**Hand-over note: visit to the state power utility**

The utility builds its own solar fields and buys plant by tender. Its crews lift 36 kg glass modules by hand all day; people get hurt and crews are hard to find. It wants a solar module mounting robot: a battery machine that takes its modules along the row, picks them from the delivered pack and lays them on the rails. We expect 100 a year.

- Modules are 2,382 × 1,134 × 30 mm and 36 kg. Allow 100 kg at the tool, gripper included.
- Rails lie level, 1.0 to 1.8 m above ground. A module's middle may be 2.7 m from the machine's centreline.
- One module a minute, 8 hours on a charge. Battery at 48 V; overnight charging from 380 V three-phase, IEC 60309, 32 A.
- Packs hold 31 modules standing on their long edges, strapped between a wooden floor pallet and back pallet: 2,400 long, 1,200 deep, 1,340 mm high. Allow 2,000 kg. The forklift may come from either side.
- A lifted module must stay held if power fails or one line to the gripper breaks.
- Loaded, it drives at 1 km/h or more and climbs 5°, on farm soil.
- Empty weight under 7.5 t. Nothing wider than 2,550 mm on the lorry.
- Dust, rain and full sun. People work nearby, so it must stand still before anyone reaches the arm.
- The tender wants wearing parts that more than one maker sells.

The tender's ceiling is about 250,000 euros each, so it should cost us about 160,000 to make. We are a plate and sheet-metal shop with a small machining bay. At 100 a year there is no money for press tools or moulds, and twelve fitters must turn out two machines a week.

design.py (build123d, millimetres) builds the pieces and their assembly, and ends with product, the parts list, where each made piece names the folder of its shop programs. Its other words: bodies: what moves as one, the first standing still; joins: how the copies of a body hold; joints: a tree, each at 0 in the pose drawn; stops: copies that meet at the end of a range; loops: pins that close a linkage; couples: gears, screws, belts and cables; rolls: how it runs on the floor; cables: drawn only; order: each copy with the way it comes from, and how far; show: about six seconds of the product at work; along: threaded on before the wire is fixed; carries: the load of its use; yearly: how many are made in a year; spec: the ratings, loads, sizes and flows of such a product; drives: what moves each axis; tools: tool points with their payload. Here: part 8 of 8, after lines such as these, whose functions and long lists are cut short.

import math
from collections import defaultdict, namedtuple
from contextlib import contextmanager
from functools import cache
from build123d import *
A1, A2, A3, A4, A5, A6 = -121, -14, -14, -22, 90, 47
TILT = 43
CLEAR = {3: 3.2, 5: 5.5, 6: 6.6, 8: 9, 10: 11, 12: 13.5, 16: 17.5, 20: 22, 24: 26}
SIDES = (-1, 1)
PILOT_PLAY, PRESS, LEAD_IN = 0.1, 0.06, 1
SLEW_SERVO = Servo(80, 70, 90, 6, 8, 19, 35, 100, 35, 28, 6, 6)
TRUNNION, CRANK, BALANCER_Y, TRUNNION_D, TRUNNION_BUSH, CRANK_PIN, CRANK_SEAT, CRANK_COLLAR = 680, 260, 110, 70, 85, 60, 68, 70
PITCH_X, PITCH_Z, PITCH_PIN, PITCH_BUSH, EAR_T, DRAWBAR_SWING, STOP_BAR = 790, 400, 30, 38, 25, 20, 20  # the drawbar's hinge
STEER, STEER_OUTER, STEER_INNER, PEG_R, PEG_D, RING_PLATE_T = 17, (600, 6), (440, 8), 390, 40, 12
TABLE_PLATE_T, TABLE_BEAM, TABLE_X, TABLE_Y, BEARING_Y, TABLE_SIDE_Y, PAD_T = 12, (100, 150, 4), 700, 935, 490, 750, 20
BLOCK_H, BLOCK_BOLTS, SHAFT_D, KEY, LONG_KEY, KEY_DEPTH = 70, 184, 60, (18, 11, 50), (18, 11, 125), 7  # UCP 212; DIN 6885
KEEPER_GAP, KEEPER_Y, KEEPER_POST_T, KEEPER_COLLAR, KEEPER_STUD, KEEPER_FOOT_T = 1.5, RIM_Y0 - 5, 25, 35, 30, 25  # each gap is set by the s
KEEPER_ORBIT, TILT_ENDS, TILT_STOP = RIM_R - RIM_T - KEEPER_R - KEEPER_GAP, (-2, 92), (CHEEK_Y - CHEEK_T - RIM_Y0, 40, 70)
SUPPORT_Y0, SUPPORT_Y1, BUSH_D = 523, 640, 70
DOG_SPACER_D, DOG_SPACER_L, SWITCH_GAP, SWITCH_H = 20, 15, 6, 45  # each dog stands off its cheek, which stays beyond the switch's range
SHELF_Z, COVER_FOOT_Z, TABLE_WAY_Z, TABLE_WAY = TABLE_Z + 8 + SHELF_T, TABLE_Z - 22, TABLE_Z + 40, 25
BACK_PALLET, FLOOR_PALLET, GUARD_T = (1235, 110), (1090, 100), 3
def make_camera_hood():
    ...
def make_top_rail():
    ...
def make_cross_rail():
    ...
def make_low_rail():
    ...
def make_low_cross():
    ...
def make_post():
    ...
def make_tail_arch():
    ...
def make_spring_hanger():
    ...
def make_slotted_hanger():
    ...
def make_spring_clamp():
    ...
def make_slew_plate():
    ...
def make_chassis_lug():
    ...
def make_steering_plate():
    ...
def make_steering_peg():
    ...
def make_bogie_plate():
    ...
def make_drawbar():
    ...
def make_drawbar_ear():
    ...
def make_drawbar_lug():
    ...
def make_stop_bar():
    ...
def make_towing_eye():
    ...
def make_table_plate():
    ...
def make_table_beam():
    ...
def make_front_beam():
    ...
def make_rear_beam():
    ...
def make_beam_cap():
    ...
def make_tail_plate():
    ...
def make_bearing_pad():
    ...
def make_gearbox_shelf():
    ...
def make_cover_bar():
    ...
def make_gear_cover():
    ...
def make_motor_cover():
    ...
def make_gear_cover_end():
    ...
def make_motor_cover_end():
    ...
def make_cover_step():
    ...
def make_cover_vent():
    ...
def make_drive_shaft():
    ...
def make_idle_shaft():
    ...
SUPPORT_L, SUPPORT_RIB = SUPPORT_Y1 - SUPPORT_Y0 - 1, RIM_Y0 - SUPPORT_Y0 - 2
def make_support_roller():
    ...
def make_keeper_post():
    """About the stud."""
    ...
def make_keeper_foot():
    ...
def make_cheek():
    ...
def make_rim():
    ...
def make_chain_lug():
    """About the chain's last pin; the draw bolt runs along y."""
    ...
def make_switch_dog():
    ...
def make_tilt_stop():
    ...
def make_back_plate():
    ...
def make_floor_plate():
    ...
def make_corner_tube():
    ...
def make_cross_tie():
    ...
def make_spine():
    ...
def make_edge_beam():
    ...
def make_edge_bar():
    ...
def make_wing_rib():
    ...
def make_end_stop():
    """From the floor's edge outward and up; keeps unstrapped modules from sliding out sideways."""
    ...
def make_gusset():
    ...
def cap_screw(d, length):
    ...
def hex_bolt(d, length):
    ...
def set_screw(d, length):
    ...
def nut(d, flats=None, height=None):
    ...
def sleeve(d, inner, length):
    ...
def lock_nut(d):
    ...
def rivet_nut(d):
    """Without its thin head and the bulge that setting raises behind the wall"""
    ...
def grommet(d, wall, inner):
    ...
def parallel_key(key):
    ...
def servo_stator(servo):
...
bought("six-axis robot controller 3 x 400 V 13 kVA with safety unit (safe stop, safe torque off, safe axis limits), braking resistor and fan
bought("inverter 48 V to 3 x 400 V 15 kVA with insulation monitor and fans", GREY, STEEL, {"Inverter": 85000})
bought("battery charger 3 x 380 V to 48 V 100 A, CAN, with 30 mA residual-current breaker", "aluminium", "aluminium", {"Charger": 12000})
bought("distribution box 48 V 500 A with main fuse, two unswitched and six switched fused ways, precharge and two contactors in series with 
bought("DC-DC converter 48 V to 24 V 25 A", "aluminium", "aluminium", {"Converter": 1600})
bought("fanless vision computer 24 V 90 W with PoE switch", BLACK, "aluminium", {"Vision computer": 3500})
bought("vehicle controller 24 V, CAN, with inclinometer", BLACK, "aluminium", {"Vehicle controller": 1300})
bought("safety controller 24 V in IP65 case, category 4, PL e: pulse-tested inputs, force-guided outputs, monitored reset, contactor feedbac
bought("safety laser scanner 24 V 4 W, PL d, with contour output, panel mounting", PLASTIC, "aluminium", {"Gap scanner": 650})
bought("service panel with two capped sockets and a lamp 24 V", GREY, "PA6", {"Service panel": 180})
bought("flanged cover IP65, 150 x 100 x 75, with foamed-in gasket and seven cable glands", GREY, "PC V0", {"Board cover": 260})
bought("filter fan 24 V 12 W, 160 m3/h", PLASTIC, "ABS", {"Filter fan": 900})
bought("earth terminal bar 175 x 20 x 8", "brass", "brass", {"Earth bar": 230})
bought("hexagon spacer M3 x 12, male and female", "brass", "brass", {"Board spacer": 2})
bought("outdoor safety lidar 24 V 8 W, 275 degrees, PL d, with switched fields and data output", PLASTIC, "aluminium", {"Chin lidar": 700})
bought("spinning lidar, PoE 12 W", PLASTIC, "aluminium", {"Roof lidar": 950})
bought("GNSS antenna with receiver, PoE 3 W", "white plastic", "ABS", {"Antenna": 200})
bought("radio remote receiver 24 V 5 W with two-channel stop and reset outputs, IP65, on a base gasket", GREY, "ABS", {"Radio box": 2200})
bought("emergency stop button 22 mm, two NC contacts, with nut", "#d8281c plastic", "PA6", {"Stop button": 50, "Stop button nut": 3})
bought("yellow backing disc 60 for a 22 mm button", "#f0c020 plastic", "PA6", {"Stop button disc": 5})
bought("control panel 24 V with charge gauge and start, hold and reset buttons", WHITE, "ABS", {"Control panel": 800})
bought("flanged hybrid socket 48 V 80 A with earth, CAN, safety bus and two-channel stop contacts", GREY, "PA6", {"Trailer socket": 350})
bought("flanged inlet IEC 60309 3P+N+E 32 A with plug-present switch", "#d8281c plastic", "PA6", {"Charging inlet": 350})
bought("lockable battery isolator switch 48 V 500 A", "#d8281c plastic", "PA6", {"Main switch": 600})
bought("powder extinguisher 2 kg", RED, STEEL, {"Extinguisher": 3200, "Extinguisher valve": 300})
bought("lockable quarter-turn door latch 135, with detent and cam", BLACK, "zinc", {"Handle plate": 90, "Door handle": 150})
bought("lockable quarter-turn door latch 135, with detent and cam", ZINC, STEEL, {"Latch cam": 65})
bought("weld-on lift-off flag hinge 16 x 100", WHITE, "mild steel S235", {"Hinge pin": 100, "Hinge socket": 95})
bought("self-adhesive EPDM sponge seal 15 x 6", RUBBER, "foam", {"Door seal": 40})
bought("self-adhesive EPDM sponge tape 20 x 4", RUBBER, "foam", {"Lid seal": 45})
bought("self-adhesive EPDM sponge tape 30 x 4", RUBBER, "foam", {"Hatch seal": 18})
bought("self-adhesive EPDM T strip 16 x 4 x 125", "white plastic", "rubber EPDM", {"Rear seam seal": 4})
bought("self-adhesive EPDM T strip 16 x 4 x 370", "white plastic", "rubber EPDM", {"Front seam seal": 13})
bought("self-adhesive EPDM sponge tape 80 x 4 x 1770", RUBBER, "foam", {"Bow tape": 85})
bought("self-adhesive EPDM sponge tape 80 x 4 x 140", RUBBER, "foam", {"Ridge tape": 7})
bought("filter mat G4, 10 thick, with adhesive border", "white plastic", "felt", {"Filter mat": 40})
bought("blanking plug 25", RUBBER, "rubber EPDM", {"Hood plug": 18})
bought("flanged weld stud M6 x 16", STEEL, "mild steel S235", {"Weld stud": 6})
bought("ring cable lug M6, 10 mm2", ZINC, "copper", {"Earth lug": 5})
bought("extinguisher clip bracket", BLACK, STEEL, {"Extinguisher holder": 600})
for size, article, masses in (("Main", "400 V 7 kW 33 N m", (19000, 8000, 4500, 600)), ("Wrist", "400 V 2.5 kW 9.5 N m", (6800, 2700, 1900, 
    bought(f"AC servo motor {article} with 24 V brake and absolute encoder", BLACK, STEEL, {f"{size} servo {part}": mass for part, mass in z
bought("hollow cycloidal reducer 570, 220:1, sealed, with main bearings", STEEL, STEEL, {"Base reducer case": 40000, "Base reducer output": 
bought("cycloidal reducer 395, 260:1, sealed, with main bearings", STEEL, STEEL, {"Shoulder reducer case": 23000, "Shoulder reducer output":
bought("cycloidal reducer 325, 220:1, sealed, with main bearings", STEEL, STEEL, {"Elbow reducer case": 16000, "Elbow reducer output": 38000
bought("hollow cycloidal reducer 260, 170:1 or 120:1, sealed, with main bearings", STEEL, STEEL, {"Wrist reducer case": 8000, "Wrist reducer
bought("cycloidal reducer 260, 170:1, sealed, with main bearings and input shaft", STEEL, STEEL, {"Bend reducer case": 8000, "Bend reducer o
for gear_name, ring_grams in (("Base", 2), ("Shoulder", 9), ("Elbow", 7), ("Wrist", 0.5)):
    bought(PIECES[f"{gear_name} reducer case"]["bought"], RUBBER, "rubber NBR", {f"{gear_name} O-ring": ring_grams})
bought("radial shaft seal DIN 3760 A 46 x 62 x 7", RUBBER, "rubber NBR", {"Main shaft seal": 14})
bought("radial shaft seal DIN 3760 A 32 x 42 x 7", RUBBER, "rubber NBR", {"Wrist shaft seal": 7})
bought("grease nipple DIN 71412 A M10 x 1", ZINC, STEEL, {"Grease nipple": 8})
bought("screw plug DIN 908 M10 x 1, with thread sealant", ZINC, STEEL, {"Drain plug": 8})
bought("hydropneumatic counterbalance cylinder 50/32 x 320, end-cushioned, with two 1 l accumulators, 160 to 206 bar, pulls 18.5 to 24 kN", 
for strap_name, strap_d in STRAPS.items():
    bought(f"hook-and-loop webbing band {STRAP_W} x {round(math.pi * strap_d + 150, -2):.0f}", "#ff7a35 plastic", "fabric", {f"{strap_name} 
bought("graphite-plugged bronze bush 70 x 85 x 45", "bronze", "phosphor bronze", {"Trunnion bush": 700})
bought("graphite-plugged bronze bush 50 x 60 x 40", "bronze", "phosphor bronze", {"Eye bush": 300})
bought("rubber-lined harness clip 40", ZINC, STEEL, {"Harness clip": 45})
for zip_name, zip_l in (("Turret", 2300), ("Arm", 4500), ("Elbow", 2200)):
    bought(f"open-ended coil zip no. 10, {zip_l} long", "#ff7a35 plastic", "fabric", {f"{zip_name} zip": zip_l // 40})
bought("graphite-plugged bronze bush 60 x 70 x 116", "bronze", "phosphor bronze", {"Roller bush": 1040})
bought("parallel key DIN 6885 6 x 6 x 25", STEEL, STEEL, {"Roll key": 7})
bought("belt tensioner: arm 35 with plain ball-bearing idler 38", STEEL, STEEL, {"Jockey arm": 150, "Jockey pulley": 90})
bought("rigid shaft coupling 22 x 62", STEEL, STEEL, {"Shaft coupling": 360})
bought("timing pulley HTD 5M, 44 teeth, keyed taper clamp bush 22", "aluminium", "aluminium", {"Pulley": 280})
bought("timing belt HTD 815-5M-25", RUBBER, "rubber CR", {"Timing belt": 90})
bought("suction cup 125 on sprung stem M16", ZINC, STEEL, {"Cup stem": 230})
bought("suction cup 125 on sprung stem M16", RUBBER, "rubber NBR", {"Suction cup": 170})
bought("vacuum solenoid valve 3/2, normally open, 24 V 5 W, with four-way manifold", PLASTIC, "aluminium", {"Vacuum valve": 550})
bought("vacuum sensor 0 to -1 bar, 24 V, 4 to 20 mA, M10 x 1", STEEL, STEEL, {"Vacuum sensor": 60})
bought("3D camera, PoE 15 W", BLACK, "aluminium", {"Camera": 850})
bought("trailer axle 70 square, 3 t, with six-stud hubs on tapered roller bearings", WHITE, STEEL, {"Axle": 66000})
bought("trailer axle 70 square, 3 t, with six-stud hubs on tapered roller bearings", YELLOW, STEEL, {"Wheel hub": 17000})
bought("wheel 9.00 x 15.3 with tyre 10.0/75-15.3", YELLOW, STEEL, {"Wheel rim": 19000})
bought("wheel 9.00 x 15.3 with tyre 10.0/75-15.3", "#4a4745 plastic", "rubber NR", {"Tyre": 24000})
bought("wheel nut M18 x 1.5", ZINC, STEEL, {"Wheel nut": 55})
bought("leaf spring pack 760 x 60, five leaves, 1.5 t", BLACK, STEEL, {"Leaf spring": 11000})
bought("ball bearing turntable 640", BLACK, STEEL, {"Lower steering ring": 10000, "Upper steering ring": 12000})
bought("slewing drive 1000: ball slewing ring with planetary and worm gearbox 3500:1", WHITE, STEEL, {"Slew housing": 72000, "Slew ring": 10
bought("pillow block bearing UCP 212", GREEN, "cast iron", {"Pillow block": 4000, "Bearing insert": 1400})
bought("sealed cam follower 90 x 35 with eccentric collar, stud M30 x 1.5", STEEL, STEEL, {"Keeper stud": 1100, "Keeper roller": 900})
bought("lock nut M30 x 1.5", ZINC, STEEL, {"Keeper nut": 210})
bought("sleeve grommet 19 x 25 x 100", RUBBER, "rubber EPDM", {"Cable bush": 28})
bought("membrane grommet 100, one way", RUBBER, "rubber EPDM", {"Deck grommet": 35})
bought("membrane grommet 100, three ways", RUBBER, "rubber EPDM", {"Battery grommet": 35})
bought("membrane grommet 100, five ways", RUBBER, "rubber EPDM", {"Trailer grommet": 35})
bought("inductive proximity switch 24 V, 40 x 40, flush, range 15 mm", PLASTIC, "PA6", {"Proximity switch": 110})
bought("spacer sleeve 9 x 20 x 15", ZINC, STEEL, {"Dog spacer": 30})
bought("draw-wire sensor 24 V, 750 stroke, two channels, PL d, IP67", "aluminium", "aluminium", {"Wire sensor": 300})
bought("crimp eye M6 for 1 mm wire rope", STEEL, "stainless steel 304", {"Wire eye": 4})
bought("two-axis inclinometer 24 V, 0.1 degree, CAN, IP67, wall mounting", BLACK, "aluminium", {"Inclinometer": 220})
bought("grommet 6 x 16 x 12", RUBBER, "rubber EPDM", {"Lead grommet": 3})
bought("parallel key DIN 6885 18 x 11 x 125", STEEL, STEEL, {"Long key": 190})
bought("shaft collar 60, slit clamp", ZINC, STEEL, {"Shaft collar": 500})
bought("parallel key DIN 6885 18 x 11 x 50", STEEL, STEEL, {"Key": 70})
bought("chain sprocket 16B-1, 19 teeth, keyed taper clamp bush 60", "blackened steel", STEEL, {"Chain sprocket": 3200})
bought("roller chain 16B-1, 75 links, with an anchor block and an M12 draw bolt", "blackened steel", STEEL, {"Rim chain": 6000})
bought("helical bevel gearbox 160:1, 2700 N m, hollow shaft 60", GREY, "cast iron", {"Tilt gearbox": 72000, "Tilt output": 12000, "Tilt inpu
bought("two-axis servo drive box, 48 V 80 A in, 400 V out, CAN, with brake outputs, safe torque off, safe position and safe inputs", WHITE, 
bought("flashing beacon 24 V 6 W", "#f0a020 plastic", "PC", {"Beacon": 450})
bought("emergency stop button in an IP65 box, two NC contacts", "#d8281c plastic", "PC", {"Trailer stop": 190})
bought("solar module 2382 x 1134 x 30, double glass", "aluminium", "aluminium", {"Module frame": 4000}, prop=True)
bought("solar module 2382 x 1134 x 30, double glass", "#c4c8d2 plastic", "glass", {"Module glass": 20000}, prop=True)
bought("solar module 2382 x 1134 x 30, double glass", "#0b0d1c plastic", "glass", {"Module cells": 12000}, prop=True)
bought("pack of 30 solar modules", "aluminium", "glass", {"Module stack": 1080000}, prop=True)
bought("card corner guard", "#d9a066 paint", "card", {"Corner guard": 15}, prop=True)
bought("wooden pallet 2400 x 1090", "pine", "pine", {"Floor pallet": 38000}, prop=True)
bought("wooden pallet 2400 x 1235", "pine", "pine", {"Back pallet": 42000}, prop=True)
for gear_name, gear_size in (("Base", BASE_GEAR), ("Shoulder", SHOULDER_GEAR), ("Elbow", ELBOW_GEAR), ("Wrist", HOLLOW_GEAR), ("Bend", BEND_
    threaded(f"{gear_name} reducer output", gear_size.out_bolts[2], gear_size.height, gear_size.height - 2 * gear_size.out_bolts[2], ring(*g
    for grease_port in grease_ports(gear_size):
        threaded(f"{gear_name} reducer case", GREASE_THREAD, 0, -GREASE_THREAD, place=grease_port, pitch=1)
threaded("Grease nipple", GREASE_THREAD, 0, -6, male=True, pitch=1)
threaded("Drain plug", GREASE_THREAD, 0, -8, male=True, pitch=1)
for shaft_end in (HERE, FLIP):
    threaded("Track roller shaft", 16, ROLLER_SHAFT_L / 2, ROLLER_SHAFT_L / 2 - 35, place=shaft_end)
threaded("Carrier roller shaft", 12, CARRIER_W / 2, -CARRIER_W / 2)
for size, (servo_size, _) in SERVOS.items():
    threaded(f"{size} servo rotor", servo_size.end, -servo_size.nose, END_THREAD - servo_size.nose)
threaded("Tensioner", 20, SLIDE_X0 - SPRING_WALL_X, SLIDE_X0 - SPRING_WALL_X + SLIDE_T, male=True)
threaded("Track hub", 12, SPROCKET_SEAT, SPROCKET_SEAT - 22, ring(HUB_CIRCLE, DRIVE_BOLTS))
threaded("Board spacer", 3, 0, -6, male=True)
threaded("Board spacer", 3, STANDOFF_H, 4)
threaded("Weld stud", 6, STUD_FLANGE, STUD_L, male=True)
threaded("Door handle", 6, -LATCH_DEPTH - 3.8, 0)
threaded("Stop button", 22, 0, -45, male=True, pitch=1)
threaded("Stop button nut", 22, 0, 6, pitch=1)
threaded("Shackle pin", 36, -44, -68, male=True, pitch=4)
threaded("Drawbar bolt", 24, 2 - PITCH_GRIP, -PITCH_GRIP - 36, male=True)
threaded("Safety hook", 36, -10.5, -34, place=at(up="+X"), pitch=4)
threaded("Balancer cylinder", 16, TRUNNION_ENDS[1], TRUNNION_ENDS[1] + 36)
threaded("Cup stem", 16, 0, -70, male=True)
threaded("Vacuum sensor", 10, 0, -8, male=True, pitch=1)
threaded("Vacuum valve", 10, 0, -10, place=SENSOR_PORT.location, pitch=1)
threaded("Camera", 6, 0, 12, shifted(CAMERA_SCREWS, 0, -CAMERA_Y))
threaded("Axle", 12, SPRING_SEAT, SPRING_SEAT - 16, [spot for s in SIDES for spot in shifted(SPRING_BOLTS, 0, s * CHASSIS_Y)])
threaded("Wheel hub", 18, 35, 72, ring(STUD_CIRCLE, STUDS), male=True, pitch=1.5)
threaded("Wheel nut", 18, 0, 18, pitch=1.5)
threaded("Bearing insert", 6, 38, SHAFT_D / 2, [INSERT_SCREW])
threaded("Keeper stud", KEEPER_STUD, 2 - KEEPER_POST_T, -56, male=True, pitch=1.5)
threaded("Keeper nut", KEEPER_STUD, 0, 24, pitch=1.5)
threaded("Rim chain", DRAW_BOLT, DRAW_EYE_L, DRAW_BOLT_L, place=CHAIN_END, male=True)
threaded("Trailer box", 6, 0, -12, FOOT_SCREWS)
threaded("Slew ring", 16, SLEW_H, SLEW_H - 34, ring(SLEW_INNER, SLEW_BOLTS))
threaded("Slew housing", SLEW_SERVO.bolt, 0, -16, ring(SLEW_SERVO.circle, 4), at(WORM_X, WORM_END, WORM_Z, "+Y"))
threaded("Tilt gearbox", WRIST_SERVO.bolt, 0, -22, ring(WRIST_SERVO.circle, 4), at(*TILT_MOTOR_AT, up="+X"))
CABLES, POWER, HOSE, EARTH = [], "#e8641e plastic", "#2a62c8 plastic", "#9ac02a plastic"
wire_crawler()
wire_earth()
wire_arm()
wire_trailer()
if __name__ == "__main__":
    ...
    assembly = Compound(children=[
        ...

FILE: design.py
        *[place * piece for piece in [make_camera_hood()] for place in PLACES["Camera hood"]],  # Camera hood
        *[place * piece for piece in [hex_bolt(8, 25)] for place in PLACES["Hex bolt M8x25"]],  # Hex bolt M8x25
        *[place * piece for piece in [make_camera()] for place in PLACES["Camera"]],  # Camera
        *[place * piece for piece in [make_vacuum_valve()] for place in PLACES["Vacuum valve"]],  # Vacuum valve
        *[place * piece for piece in [make_vacuum_sensor()] for place in PLACES["Vacuum sensor"]],  # Vacuum sensor
        *[place * piece for piece in [make_cup_stem()] for place in PLACES["Cup stem"]],  # Cup stem
        *[place * piece for piece in [make_suction_cup()] for place in PLACES["Suction cup"]],  # Suction cup
        *[place * piece for piece in [lock_nut(16)] for place in PLACES["Lock nut M16"]],  # Lock nut M16
        *[place * piece for piece in [make_low_rail()] for place in PLACES["Low rail"]],  # Low rail
        *[place * piece for piece in [make_low_cross()] for place in PLACES["Low cross"]],  # Low cross
        *[place * piece for piece in [make_bogie_plate()] for place in PLACES["Bogie plate"]],  # Bogie plate
        *[place * piece for piece in [make_earth_lug()] for place in PLACES["Wire eye"]],  # Wire eye
        *[place * piece for piece in [make_drawbar()] for place in PLACES["Drawbar"]],  # Drawbar
        *[place * piece for piece in [make_towing_eye()] for place in PLACES["Towing eye"]],  # Towing eye
        *[place * piece for piece in [make_hitch_race()] for place in PLACES["Hitch race"]],  # Hitch race
        *[place * piece for piece in [make_hitch_ball()] for place in PLACES["Hitch ball"]],  # Hitch ball
        *[place * piece for piece in [make_drawbar_bolt()] for place in PLACES["Drawbar bolt"]],  # Drawbar bolt
        *[place * piece for piece in [lock_nut(24)] for place in PLACES["Lock nut M24"]],  # Lock nut M24
        *[place * piece for piece in [make_drawbar_lug()] for place in PLACES["Drawbar lug"]],  # Drawbar lug
        *[place * piece for piece in [make_stop_bar()] for place in PLACES["Stop bar"]],  # Stop bar
        *[place * piece for piece in [make_drawbar_ear()] for place in PLACES["Drawbar ear"]],  # Drawbar ear
        *[place * piece for piece in [sleeve(PITCH_BUSH + PRESS, PITCH_PIN, EAR_T)] for place in PLACES["Drawbar bush"]],  # Drawbar bush
        *[place * piece for piece in [make_spring_hanger()] for place in PLACES["Spring hanger"]],  # Spring hanger
        *[place * piece for piece in [make_slotted_hanger()] for place in PLACES["Slotted hanger"]],  # Slotted hanger
        *[place * piece for piece in [make_axle()] for place in PLACES["Axle"]],  # Axle
        *[place * piece for piece in [make_wheel_hub()] for place in PLACES["Wheel hub"]],  # Wheel hub
        *[place * piece for piece in [make_leaf_spring()] for place in PLACES["Leaf spring"]],  # Leaf spring
        *[place * piece for piece in [make_spring_clamp()] for place in PLACES["Spring clamp"]],  # Spring clamp
        *[place * piece for piece in [hex_bolt(12, 65)] for place in PLACES["Hex bolt M12x65"]],  # Hex bolt M12x65
        *[place * piece for piece in [hex_bolt(16, 110)] for place in PLACES["Hex bolt M16x110"]],  # Hex bolt M16x110
        *[place * piece for piece in [make_wheel_rim()] for place in PLACES["Wheel rim"]],  # Wheel rim
        *[place * piece for piece in [make_tyre()] for place in PLACES["Tyre"]],  # Tyre
        *[place * piece for piece in [nut(18, 27, 18)] for place in PLACES["Wheel nut"]],  # Wheel nut
        *[place * piece for piece in [make_lower_steering_ring()] for place in PLACES["Lower steering ring"]],  # Lower steering ring
        *[place * piece for piece in [make_upper_steering_ring()] for place in PLACES["Upper steering ring"]],  # Upper steering ring
        *[place * piece for piece in [hex_bolt(12, 20)] for place in PLACES["Hex bolt M12x20"]],  # Hex bolt M12x20
        *[place * piece for piece in [make_top_rail()] for place in PLACES["Top rail"]],  # Top rail
        *[place * piece for piece in [make_cross_rail()] for place in PLACES["Cross rail"]],  # Cross rail
        *[place * piece for piece in [make_slew_plate()] for place in PLACES["Slew plate"]],  # Slew plate
        *[place * piece for piece in [make_chassis_lug()] for place in PLACES["Chassis lug"]],  # Chassis lug
        *[place * piece for piece in [make_steering_plate()] for place in PLACES["Steering plate"]],  # Steering plate
        *[place * piece for piece in [make_steering_peg()] for place in PLACES["Steering peg"]],  # Steering peg
        *[place * piece for piece in [make_post()] for place in PLACES["Post"]],  # Post
        *[place * piece for piece in [make_tail_arch()] for place in PLACES["Tail arch"]],  # Tail arch
        *[place * piece for piece in [rivet_nut(8)] for place in PLACES["Rivet nut M8"]],  # Rivet nut M8
        *[place * piece for piece in [make_trailer_box()] for place in PLACES["Trailer box"]],  # Trailer box
        *[place * piece for piece in [make_inclinometer()] for place in PLACES["Inclinometer"]],  # Inclinometer
        *[place * piece for piece in [make_beacon()] for place in PLACES["Beacon"]],  # Beacon
        *[place * piece for piece in [make_trailer_stop()] for place in PLACES["Trailer stop"]],  # Trailer stop
        *[place * piece for piece in [make_slew_housing()] for place in PLACES["Slew housing"]],  # Slew housing
        *[place * piece for piece in [make_slew_ring()] for place in PLACES["Slew ring"]],  # Slew ring
        *[place * piece for piece in [make_slew_worm()] for place in PLACES["Slew worm"]],  # Slew worm
        *[place * piece for piece in [servo_stator(SLEW_SERVO)] for place in PLACES["Slew servo stator"]],  # Slew servo stator
        *[place * piece for piece in [servo_rotor(SLEW_SERVO)] for place in PLACES["Slew servo rotor"]],  # Slew servo rotor
        *[place * piece for piece in [servo_brake(SLEW_SERVO)] for place in PLACES["Slew servo brake"]],  # Slew servo brake
        *[place * piece for piece in [servo_encoder(SLEW_SERVO)] for place in PLACES["Slew servo encoder"]],  # Slew servo encoder
        *[place * piece for piece in [cap_screw(6, 20)] for place in PLACES["Cap screw M6x20"]],  # Cap screw M6x20
        *[place * piece for piece in [make_table_plate()] for place in PLACES["Table plate"]],  # Table plate
        *[place * piece for piece in [make_table_beam()] for place in PLACES["Table beam"]],  # Table beam
        *[place * piece for piece in [make_rear_beam()] for place in PLACES["Rear beam"]],  # Rear beam
        *[place * piece for piece in [make_front_beam()] for place in PLACES["Front beam"]],  # Front beam
        *[place * piece for piece in [make_beam_cap()] for place in PLACES["Beam cap"]],  # Beam cap
        *[place * piece for piece in [make_bearing_pad()] for place in PLACES["Bearing pad"]],  # Bearing pad
        *[place * piece for piece in [make_gearbox_shelf()] for place in PLACES["Gearbox shelf"]],  # Gearbox shelf
        *[place * piece for piece in [make_cover_bar()] for place in PLACES["Cover bar"]],  # Cover bar
        *[place * piece for piece in [grommet(TABLE_WAY, TABLE_BEAM[0], 19)] for place in PLACES["Cable bush"]],  # Cable bush
        *[place * piece for piece in [make_proximity_switch()] for place in PLACES["Proximity switch"]],  # Proximity switch
        *[place * piece for piece in [make_tail_plate()] for place in PLACES["Tail plate"]],  # Tail plate
        *[place * piece for piece in [make_idle_shaft()] for place in PLACES["Idle shaft"]],  # Idle shaft
        *[place * piece for piece in [make_pillow_block()] for place in PLACES["Pillow block"]],  # Pillow block
        *[place * piece for piece in [make_bearing_insert()] for place in PLACES["Bearing insert"]],  # Bearing insert
        *[place * piece for piece in [set_screw(6, 8)] for place in PLACES["Set screw"]],  # Set screw
        *[place * piece for piece in [make_support_roller()] for place in PLACES["Support roller"]],  # Support roller
        *[place * piece for piece in [sleeve(BUSH_D + PRESS, SHAFT_D + 0.1, SUPPORT_L)] for place in PLACES["Roller bush"]],  # Roller bush
        *[place * piece for piece in [sleeve(90, SHAFT_D, 19)] for place in PLACES["Shaft collar"]],  # Shaft collar
        *[place * piece for piece in [sleeve(30, 17, 3)] for place in PLACES["Washer M16"]],  # Washer M16
        *[place * piece for piece in [hex_bolt(16, 45)] for place in PLACES["Hex bolt M16x45"]],  # Hex bolt M16x45
        *[place * piece for piece in [make_drive_shaft()] for place in PLACES["Drive shaft"]],  # Drive shaft
        *[place * piece for piece in [parallel_key(KEY)] for place in PLACES["Key"]],  # Key
        *[place * piece for piece in [make_chain_sprocket()] for place in PLACES["Chain sprocket"]],  # Chain sprocket
        *[place * piece for piece in [parallel_key(LONG_KEY)] for place in PLACES["Long key"]],  # Long key
        *[place * piece for piece in [make_tilt_gearbox()] for place in PLACES["Tilt gearbox"]],  # Tilt gearbox
        *[place * piece for piece in [make_tilt_output()] for place in PLACES["Tilt output"]],  # Tilt output
        *[place * piece for piece in [make_tilt_input()] for place in PLACES["Tilt input"]],  # Tilt input
        *[place * piece for piece in [make_gear_cover()] for place in PLACES["Gear cover"]],  # Gear cover
        *[place * piece for piece in [make_gear_cover_end()] for place in PLACES["Gear cover end"]],  # Gear cover end
        *[place * piece for piece in [make_cover_vent()] for place in PLACES["Cover vent"]],  # Cover vent
        *[place * piece for piece in [make_cover_step()] for place in PLACES["Cover step"]],  # Cover step
        *[place * piece for piece in [make_motor_cover()] for place in PLACES["Motor cover"]],  # Motor cover
        *[place * piece for piece in [make_motor_cover_end()] for place in PLACES["Motor cover end"]],  # Motor cover end
        *[place * piece for piece in [make_floor_plate()] for place in PLACES["Floor plate"]],  # Floor plate
        *[place * piece for piece in [make_back_plate()] for place in PLACES["Back plate"]],  # Back plate
        *[place * piece for piece in [make_corner_tube()] for place in PLACES["Corner tube"]],  # Corner tube
        *[place * piece for piece in [make_cross_tie()] for place in PLACES["Cross tie"]],  # Cross tie
        *[place * piece for piece in [make_edge_beam()] for place in PLACES["Edge beam"]],  # Edge beam
        *[place * piece for piece in [make_gusset()] for place in PLACES["Gusset"]],  # Gusset
        *[place * piece for piece in [make_edge_bar()] for place in PLACES["Edge bar"]],  # Edge bar
        *[place * piece for piece in [make_spine()] for place in PLACES["Spine"]],  # Spine
        *[place * piece for piece in [make_end_stop()] for place in PLACES["End stop"]],  # End stop
        *[place * piece for piece in [make_cheek()] for place in PLACES["Cheek"]],  # Cheek
        *[place * piece for piece in [make_rim()] for place in PLACES["Rim"]],  # Rim
        *[place * piece for piece in [make_chain_lug()] for place in PLACES["Chain lug"]],  # Chain lug
        *[place * piece for piece in [make_wing_rib()] for place in PLACES["Wing rib"]],  # Wing rib
        *[place * piece for piece in [make_rim_chain()] for place in PLACES["Rim chain"]],  # Rim chain
        *[place * piece for piece in [cap_screw(12, 35)] for place in PLACES["Cap screw M12x35"]],  # Cap screw M12x35
        *[place * piece for piece in [nut(12)] for place in PLACES["Nut M12"]],  # Nut M12
        *[place * piece for piece in [sleeve(DOG_SPACER_D, CLEAR[8], DOG_SPACER_L)] for place in PLACES["Dog spacer"]],  # Dog spacer
        *[place * piece for piece in [make_switch_dog()] for place in PLACES["Switch dog"]],  # Switch dog
        *[place * piece for piece in [hex_bolt(8, 30)] for place in PLACES["Hex bolt M8x30"]],  # Hex bolt M8x30
        *[place * piece for piece in [make_keeper_roller()] for place in PLACES["Keeper roller"]],  # Keeper roller
        *[place * piece for piece in [make_tilt_stop()] for place in PLACES["Tilt stop"]],  # Tilt stop
        *[place * piece for piece in [make_keeper_foot()] for place in PLACES["Keeper foot"]],  # Keeper foot
        *[place * piece for piece in [make_keeper_post()] for place in PLACES["Keeper post"]],  # Keeper post
        *[place * piece for piece in [make_keeper_stud()] for place in PLACES["Keeper stud"]],  # Keeper stud
        *[place * piece for piece in [nut(KEEPER_STUD, 46, 24)] for place in PLACES["Keeper nut"]],  # Keeper nut
        *[place * piece for piece in [make_hitch_pin()] for place in PLACES["Hitch pin"]],  # Hitch pin
        *[place * piece for piece in [hex_bolt(8, 55)] for place in PLACES["Hex bolt M8x55"]],  # Hex bolt M8x55
        *[place * piece for piece in [pallet(*FLOOR_PALLET)] for place in PLACES["Floor pallet"]],  # Floor pallet
        *[place * piece for piece in [pallet(*BACK_PALLET)] for place in PLACES["Back pallet"]],  # Back pallet
        *[place * piece for piece in [make_module_stack()] for place in PLACES["Module stack"]],  # Module stack
        *[place * piece for piece in [make_corner_guard()] for place in PLACES["Corner guard"]],  # Corner guard
        *[place * piece for piece in [make_module_frame()] for place in PLACES["Module frame"]],  # Module frame
        *[place * piece for piece in [make_module_glass()] for place in PLACES["Module glass"]],  # Module glass
        *[place * piece for piece in [make_module_cells()] for place in PLACES["Module cells"]],  # Module cells
    ])

WHEELS = [f"{end} {side} wheel" for end in ("front", "rear") for side in SIDE.values()]

product = {
    "name": "Solar module mounting robot",
    "yearly": 100,

    "pieces": PIECES,
    "bodies": BODIES,
    "joins": JOINS,
    "joints": JOINTS,
    "loops": [{"between": ["balancer rod", "lower arm"], "at": point(BALANCER, BALANCER_OUT + TRUNNION - CRANK), "axis": heading(BALANCER)}],
    "couples": COUPLES,
    "rolls": {"along": [1, 0, 0], "wheels": [[wheel, f"Tyre-{k}"] for k, wheel in enumerate(WHEELS, 1)]},
    "drives": DRIVES,
    "stops": [{"joint": joint, "at": s * angle, "between": pair} for s in SIDES
              for joint, angle, pair in (("steering", STEER, ["Steering peg-1", "Bogie plate-1"]), ("drawbar pitch", DRAWBAR_SWING, ["Drawbar ear-1", f"Stop bar-{1 + (s > 0)}"]))]
    + [{"joint": "tilt", "at": angle - TILT, "between": [f"Tilt stop-{k}", f"Keeper roller-{2 * k - 1}"]} for k, angle in enumerate(TILT_ENDS, 1)],
    "tools": [{"on": "Tool flange-1", "at": point(TOOL), "payload_kg": 100}],
    # Rails. 48 V, 400 Ah, 500 A: battery, whose poles and leads lie inside hull and cabinet, isolator, then the main fuse and two contactors in series in the distribution box.
    #   Switched ways, with fuse and core: inverter 315 A, 120 mm2; tracks 2 x 160 A, 35 mm2; trailer 80 A, 16 mm2; pumps 2 x 15 A, 2.5 mm2.
    #   Unswitched ways, ahead of the contactors: charger 125 A, 35 mm2; converter 20 A, 2.5 mm2.
    #   3 x 400 V, 22 A: inverter, with its insulation monitor, to the arm controller.
    #   24 V, 25 A: converter to the interface board, with a fuse each for computer, vehicle controller, safety controller, the two fans and the gripper.
    # Charging: 100 A from the 380 V inlet, with the contactors open: the inlet's plug-present switch is an input of the safety controller, which keeps them so.
    #   The battery's BMS and the charger each have a CAN lead to the vehicle controller, which sets the current and shows the charge.
    # Earth: a bar on the cabinet's floor, with a lead each to the inlet, charger, inverter, arm controller, the studs of the shell and both doors, and through the trailer's lead to its box and chassis stud.
    # A1 to A6, each motor with its brake and encoder: an axis of the arm controller, by one hybrid cable (14 mm for A1 to A3, 10 mm for the wrist);
    #   through the hollow reducers of A1, A4 and A6, in a rolling loop round those of A2 and A3, and in a clipped loop along the axis of A5.
    # Tracks, each motor with its brake and encoder: its track controller (250 A peak), by a 24 mm hybrid cable; CAN from the vehicle controller.
    # Slew and tilt, each motor with its brake and encoder: the trailer box, by a 10 mm hybrid cable with an earth core.
    #   The box feeds the beacon, both proximity switches, the steering's wire sensor and the inclinometer. The trailer socket brings it 48 V, 80 A from the distribution box, earth,
    #   CAN from the vehicle controller, and both stop channels and the safety bus from the safety controller.
    # Vacuum pumps (9 A each): outputs of the distribution box, which the vehicle controller switches by each tank's vacuum switch (5 mm leads).
    # Vacuum valves, and the sensor on the cups' side of each: drivers and 4 to 20 mA inputs of the interface board, by a six-core 6 mm cable through the arm.
    #   The arm lifts only when both sensors read 60 kPa of vacuum, and sets the module down at 45.
    # Camera, roof lidar and antenna, and the data of the chin lidars and the gap scanner: ports of the vision computer.
    # Radio, control panel, service panel and safety controller: the vehicle controller. Inverter and arm controller run their own fans.
    # Stop: the buttons on both sides, the two on the nose, the trailer's, the radio, both chin lidars and the gap scanner each have two pulse-tested inputs of the safety controller.
    #   The chin lidars watch the way ahead and, down each side, the ground under the arm's sweep, so the drives stand before anyone reaches a side button or the arm.
    #   The controller brakes the arm and the trailer's drives through their safe inputs, and then drops each contactor by an output and a cable of its own, which bring its mirror contact back.
    #   Nothing starts again until the fields are clear and reset is given by radio, from outside them. The valves are open without current, so the tanks go on holding the module.
    # Towing: the wire sensors read the swing of hitch and steering. The vehicle controller steers within them, and the safety controller stops the tracks at 28 degrees of hitch or 16 of steering.
    # Slew: the half turn is made clockwise, with the drive cover going round the tail; from -180 to +80 degrees the table keeps 170 from the crawler, up to 7 degrees of pitch or 12 of swing.
    #   From +80 to +92, for loading on the left, it keeps 45, within 4 degrees of pitch and 6 of swing in hitch and steering together.
    #   Past +92 the table stays locked: the cover would pass the hood's scanner by 30, or 17 with the hitch pin in its middle hole, and 2 degrees of pitch alone take 19.
    #   The wire sensors and the inclinometers of trailer and vehicle controller watch swing and pitch.
    #   The gap scanner's level field stops the slew if anyone stands between the vehicles; the box's safe slew position switches that field round the cover.
    "cables": CABLES,
    "carries": [{"on": ["Floor plate-1"], "newtons": 19600}],
    "order": BENCHES[0],
    "show": [{"move": {"A2": -25 - A2, "A3": -25 - A3, "A5": 70 - A5}, "seconds": 1},
             {"move": {"A1": -90 - A1, "A2": 45 - A2, "A4": -A4, "A6": 90 - A6}, "seconds": 2.5},
             {"move": {"A2": 35 - A2, "A5": 80 - A5, "slew": -20, "tilt": 60 - TILT}, "seconds": 1.5},
             {"move": {"roll": 600, "right track": -160, "left track": 160}, "seconds": 1.5}],
    "spec": {"grams": 6800000, "volts": 48, "run_hours": 8},  # crawler and trailer, without modules and pallets
}
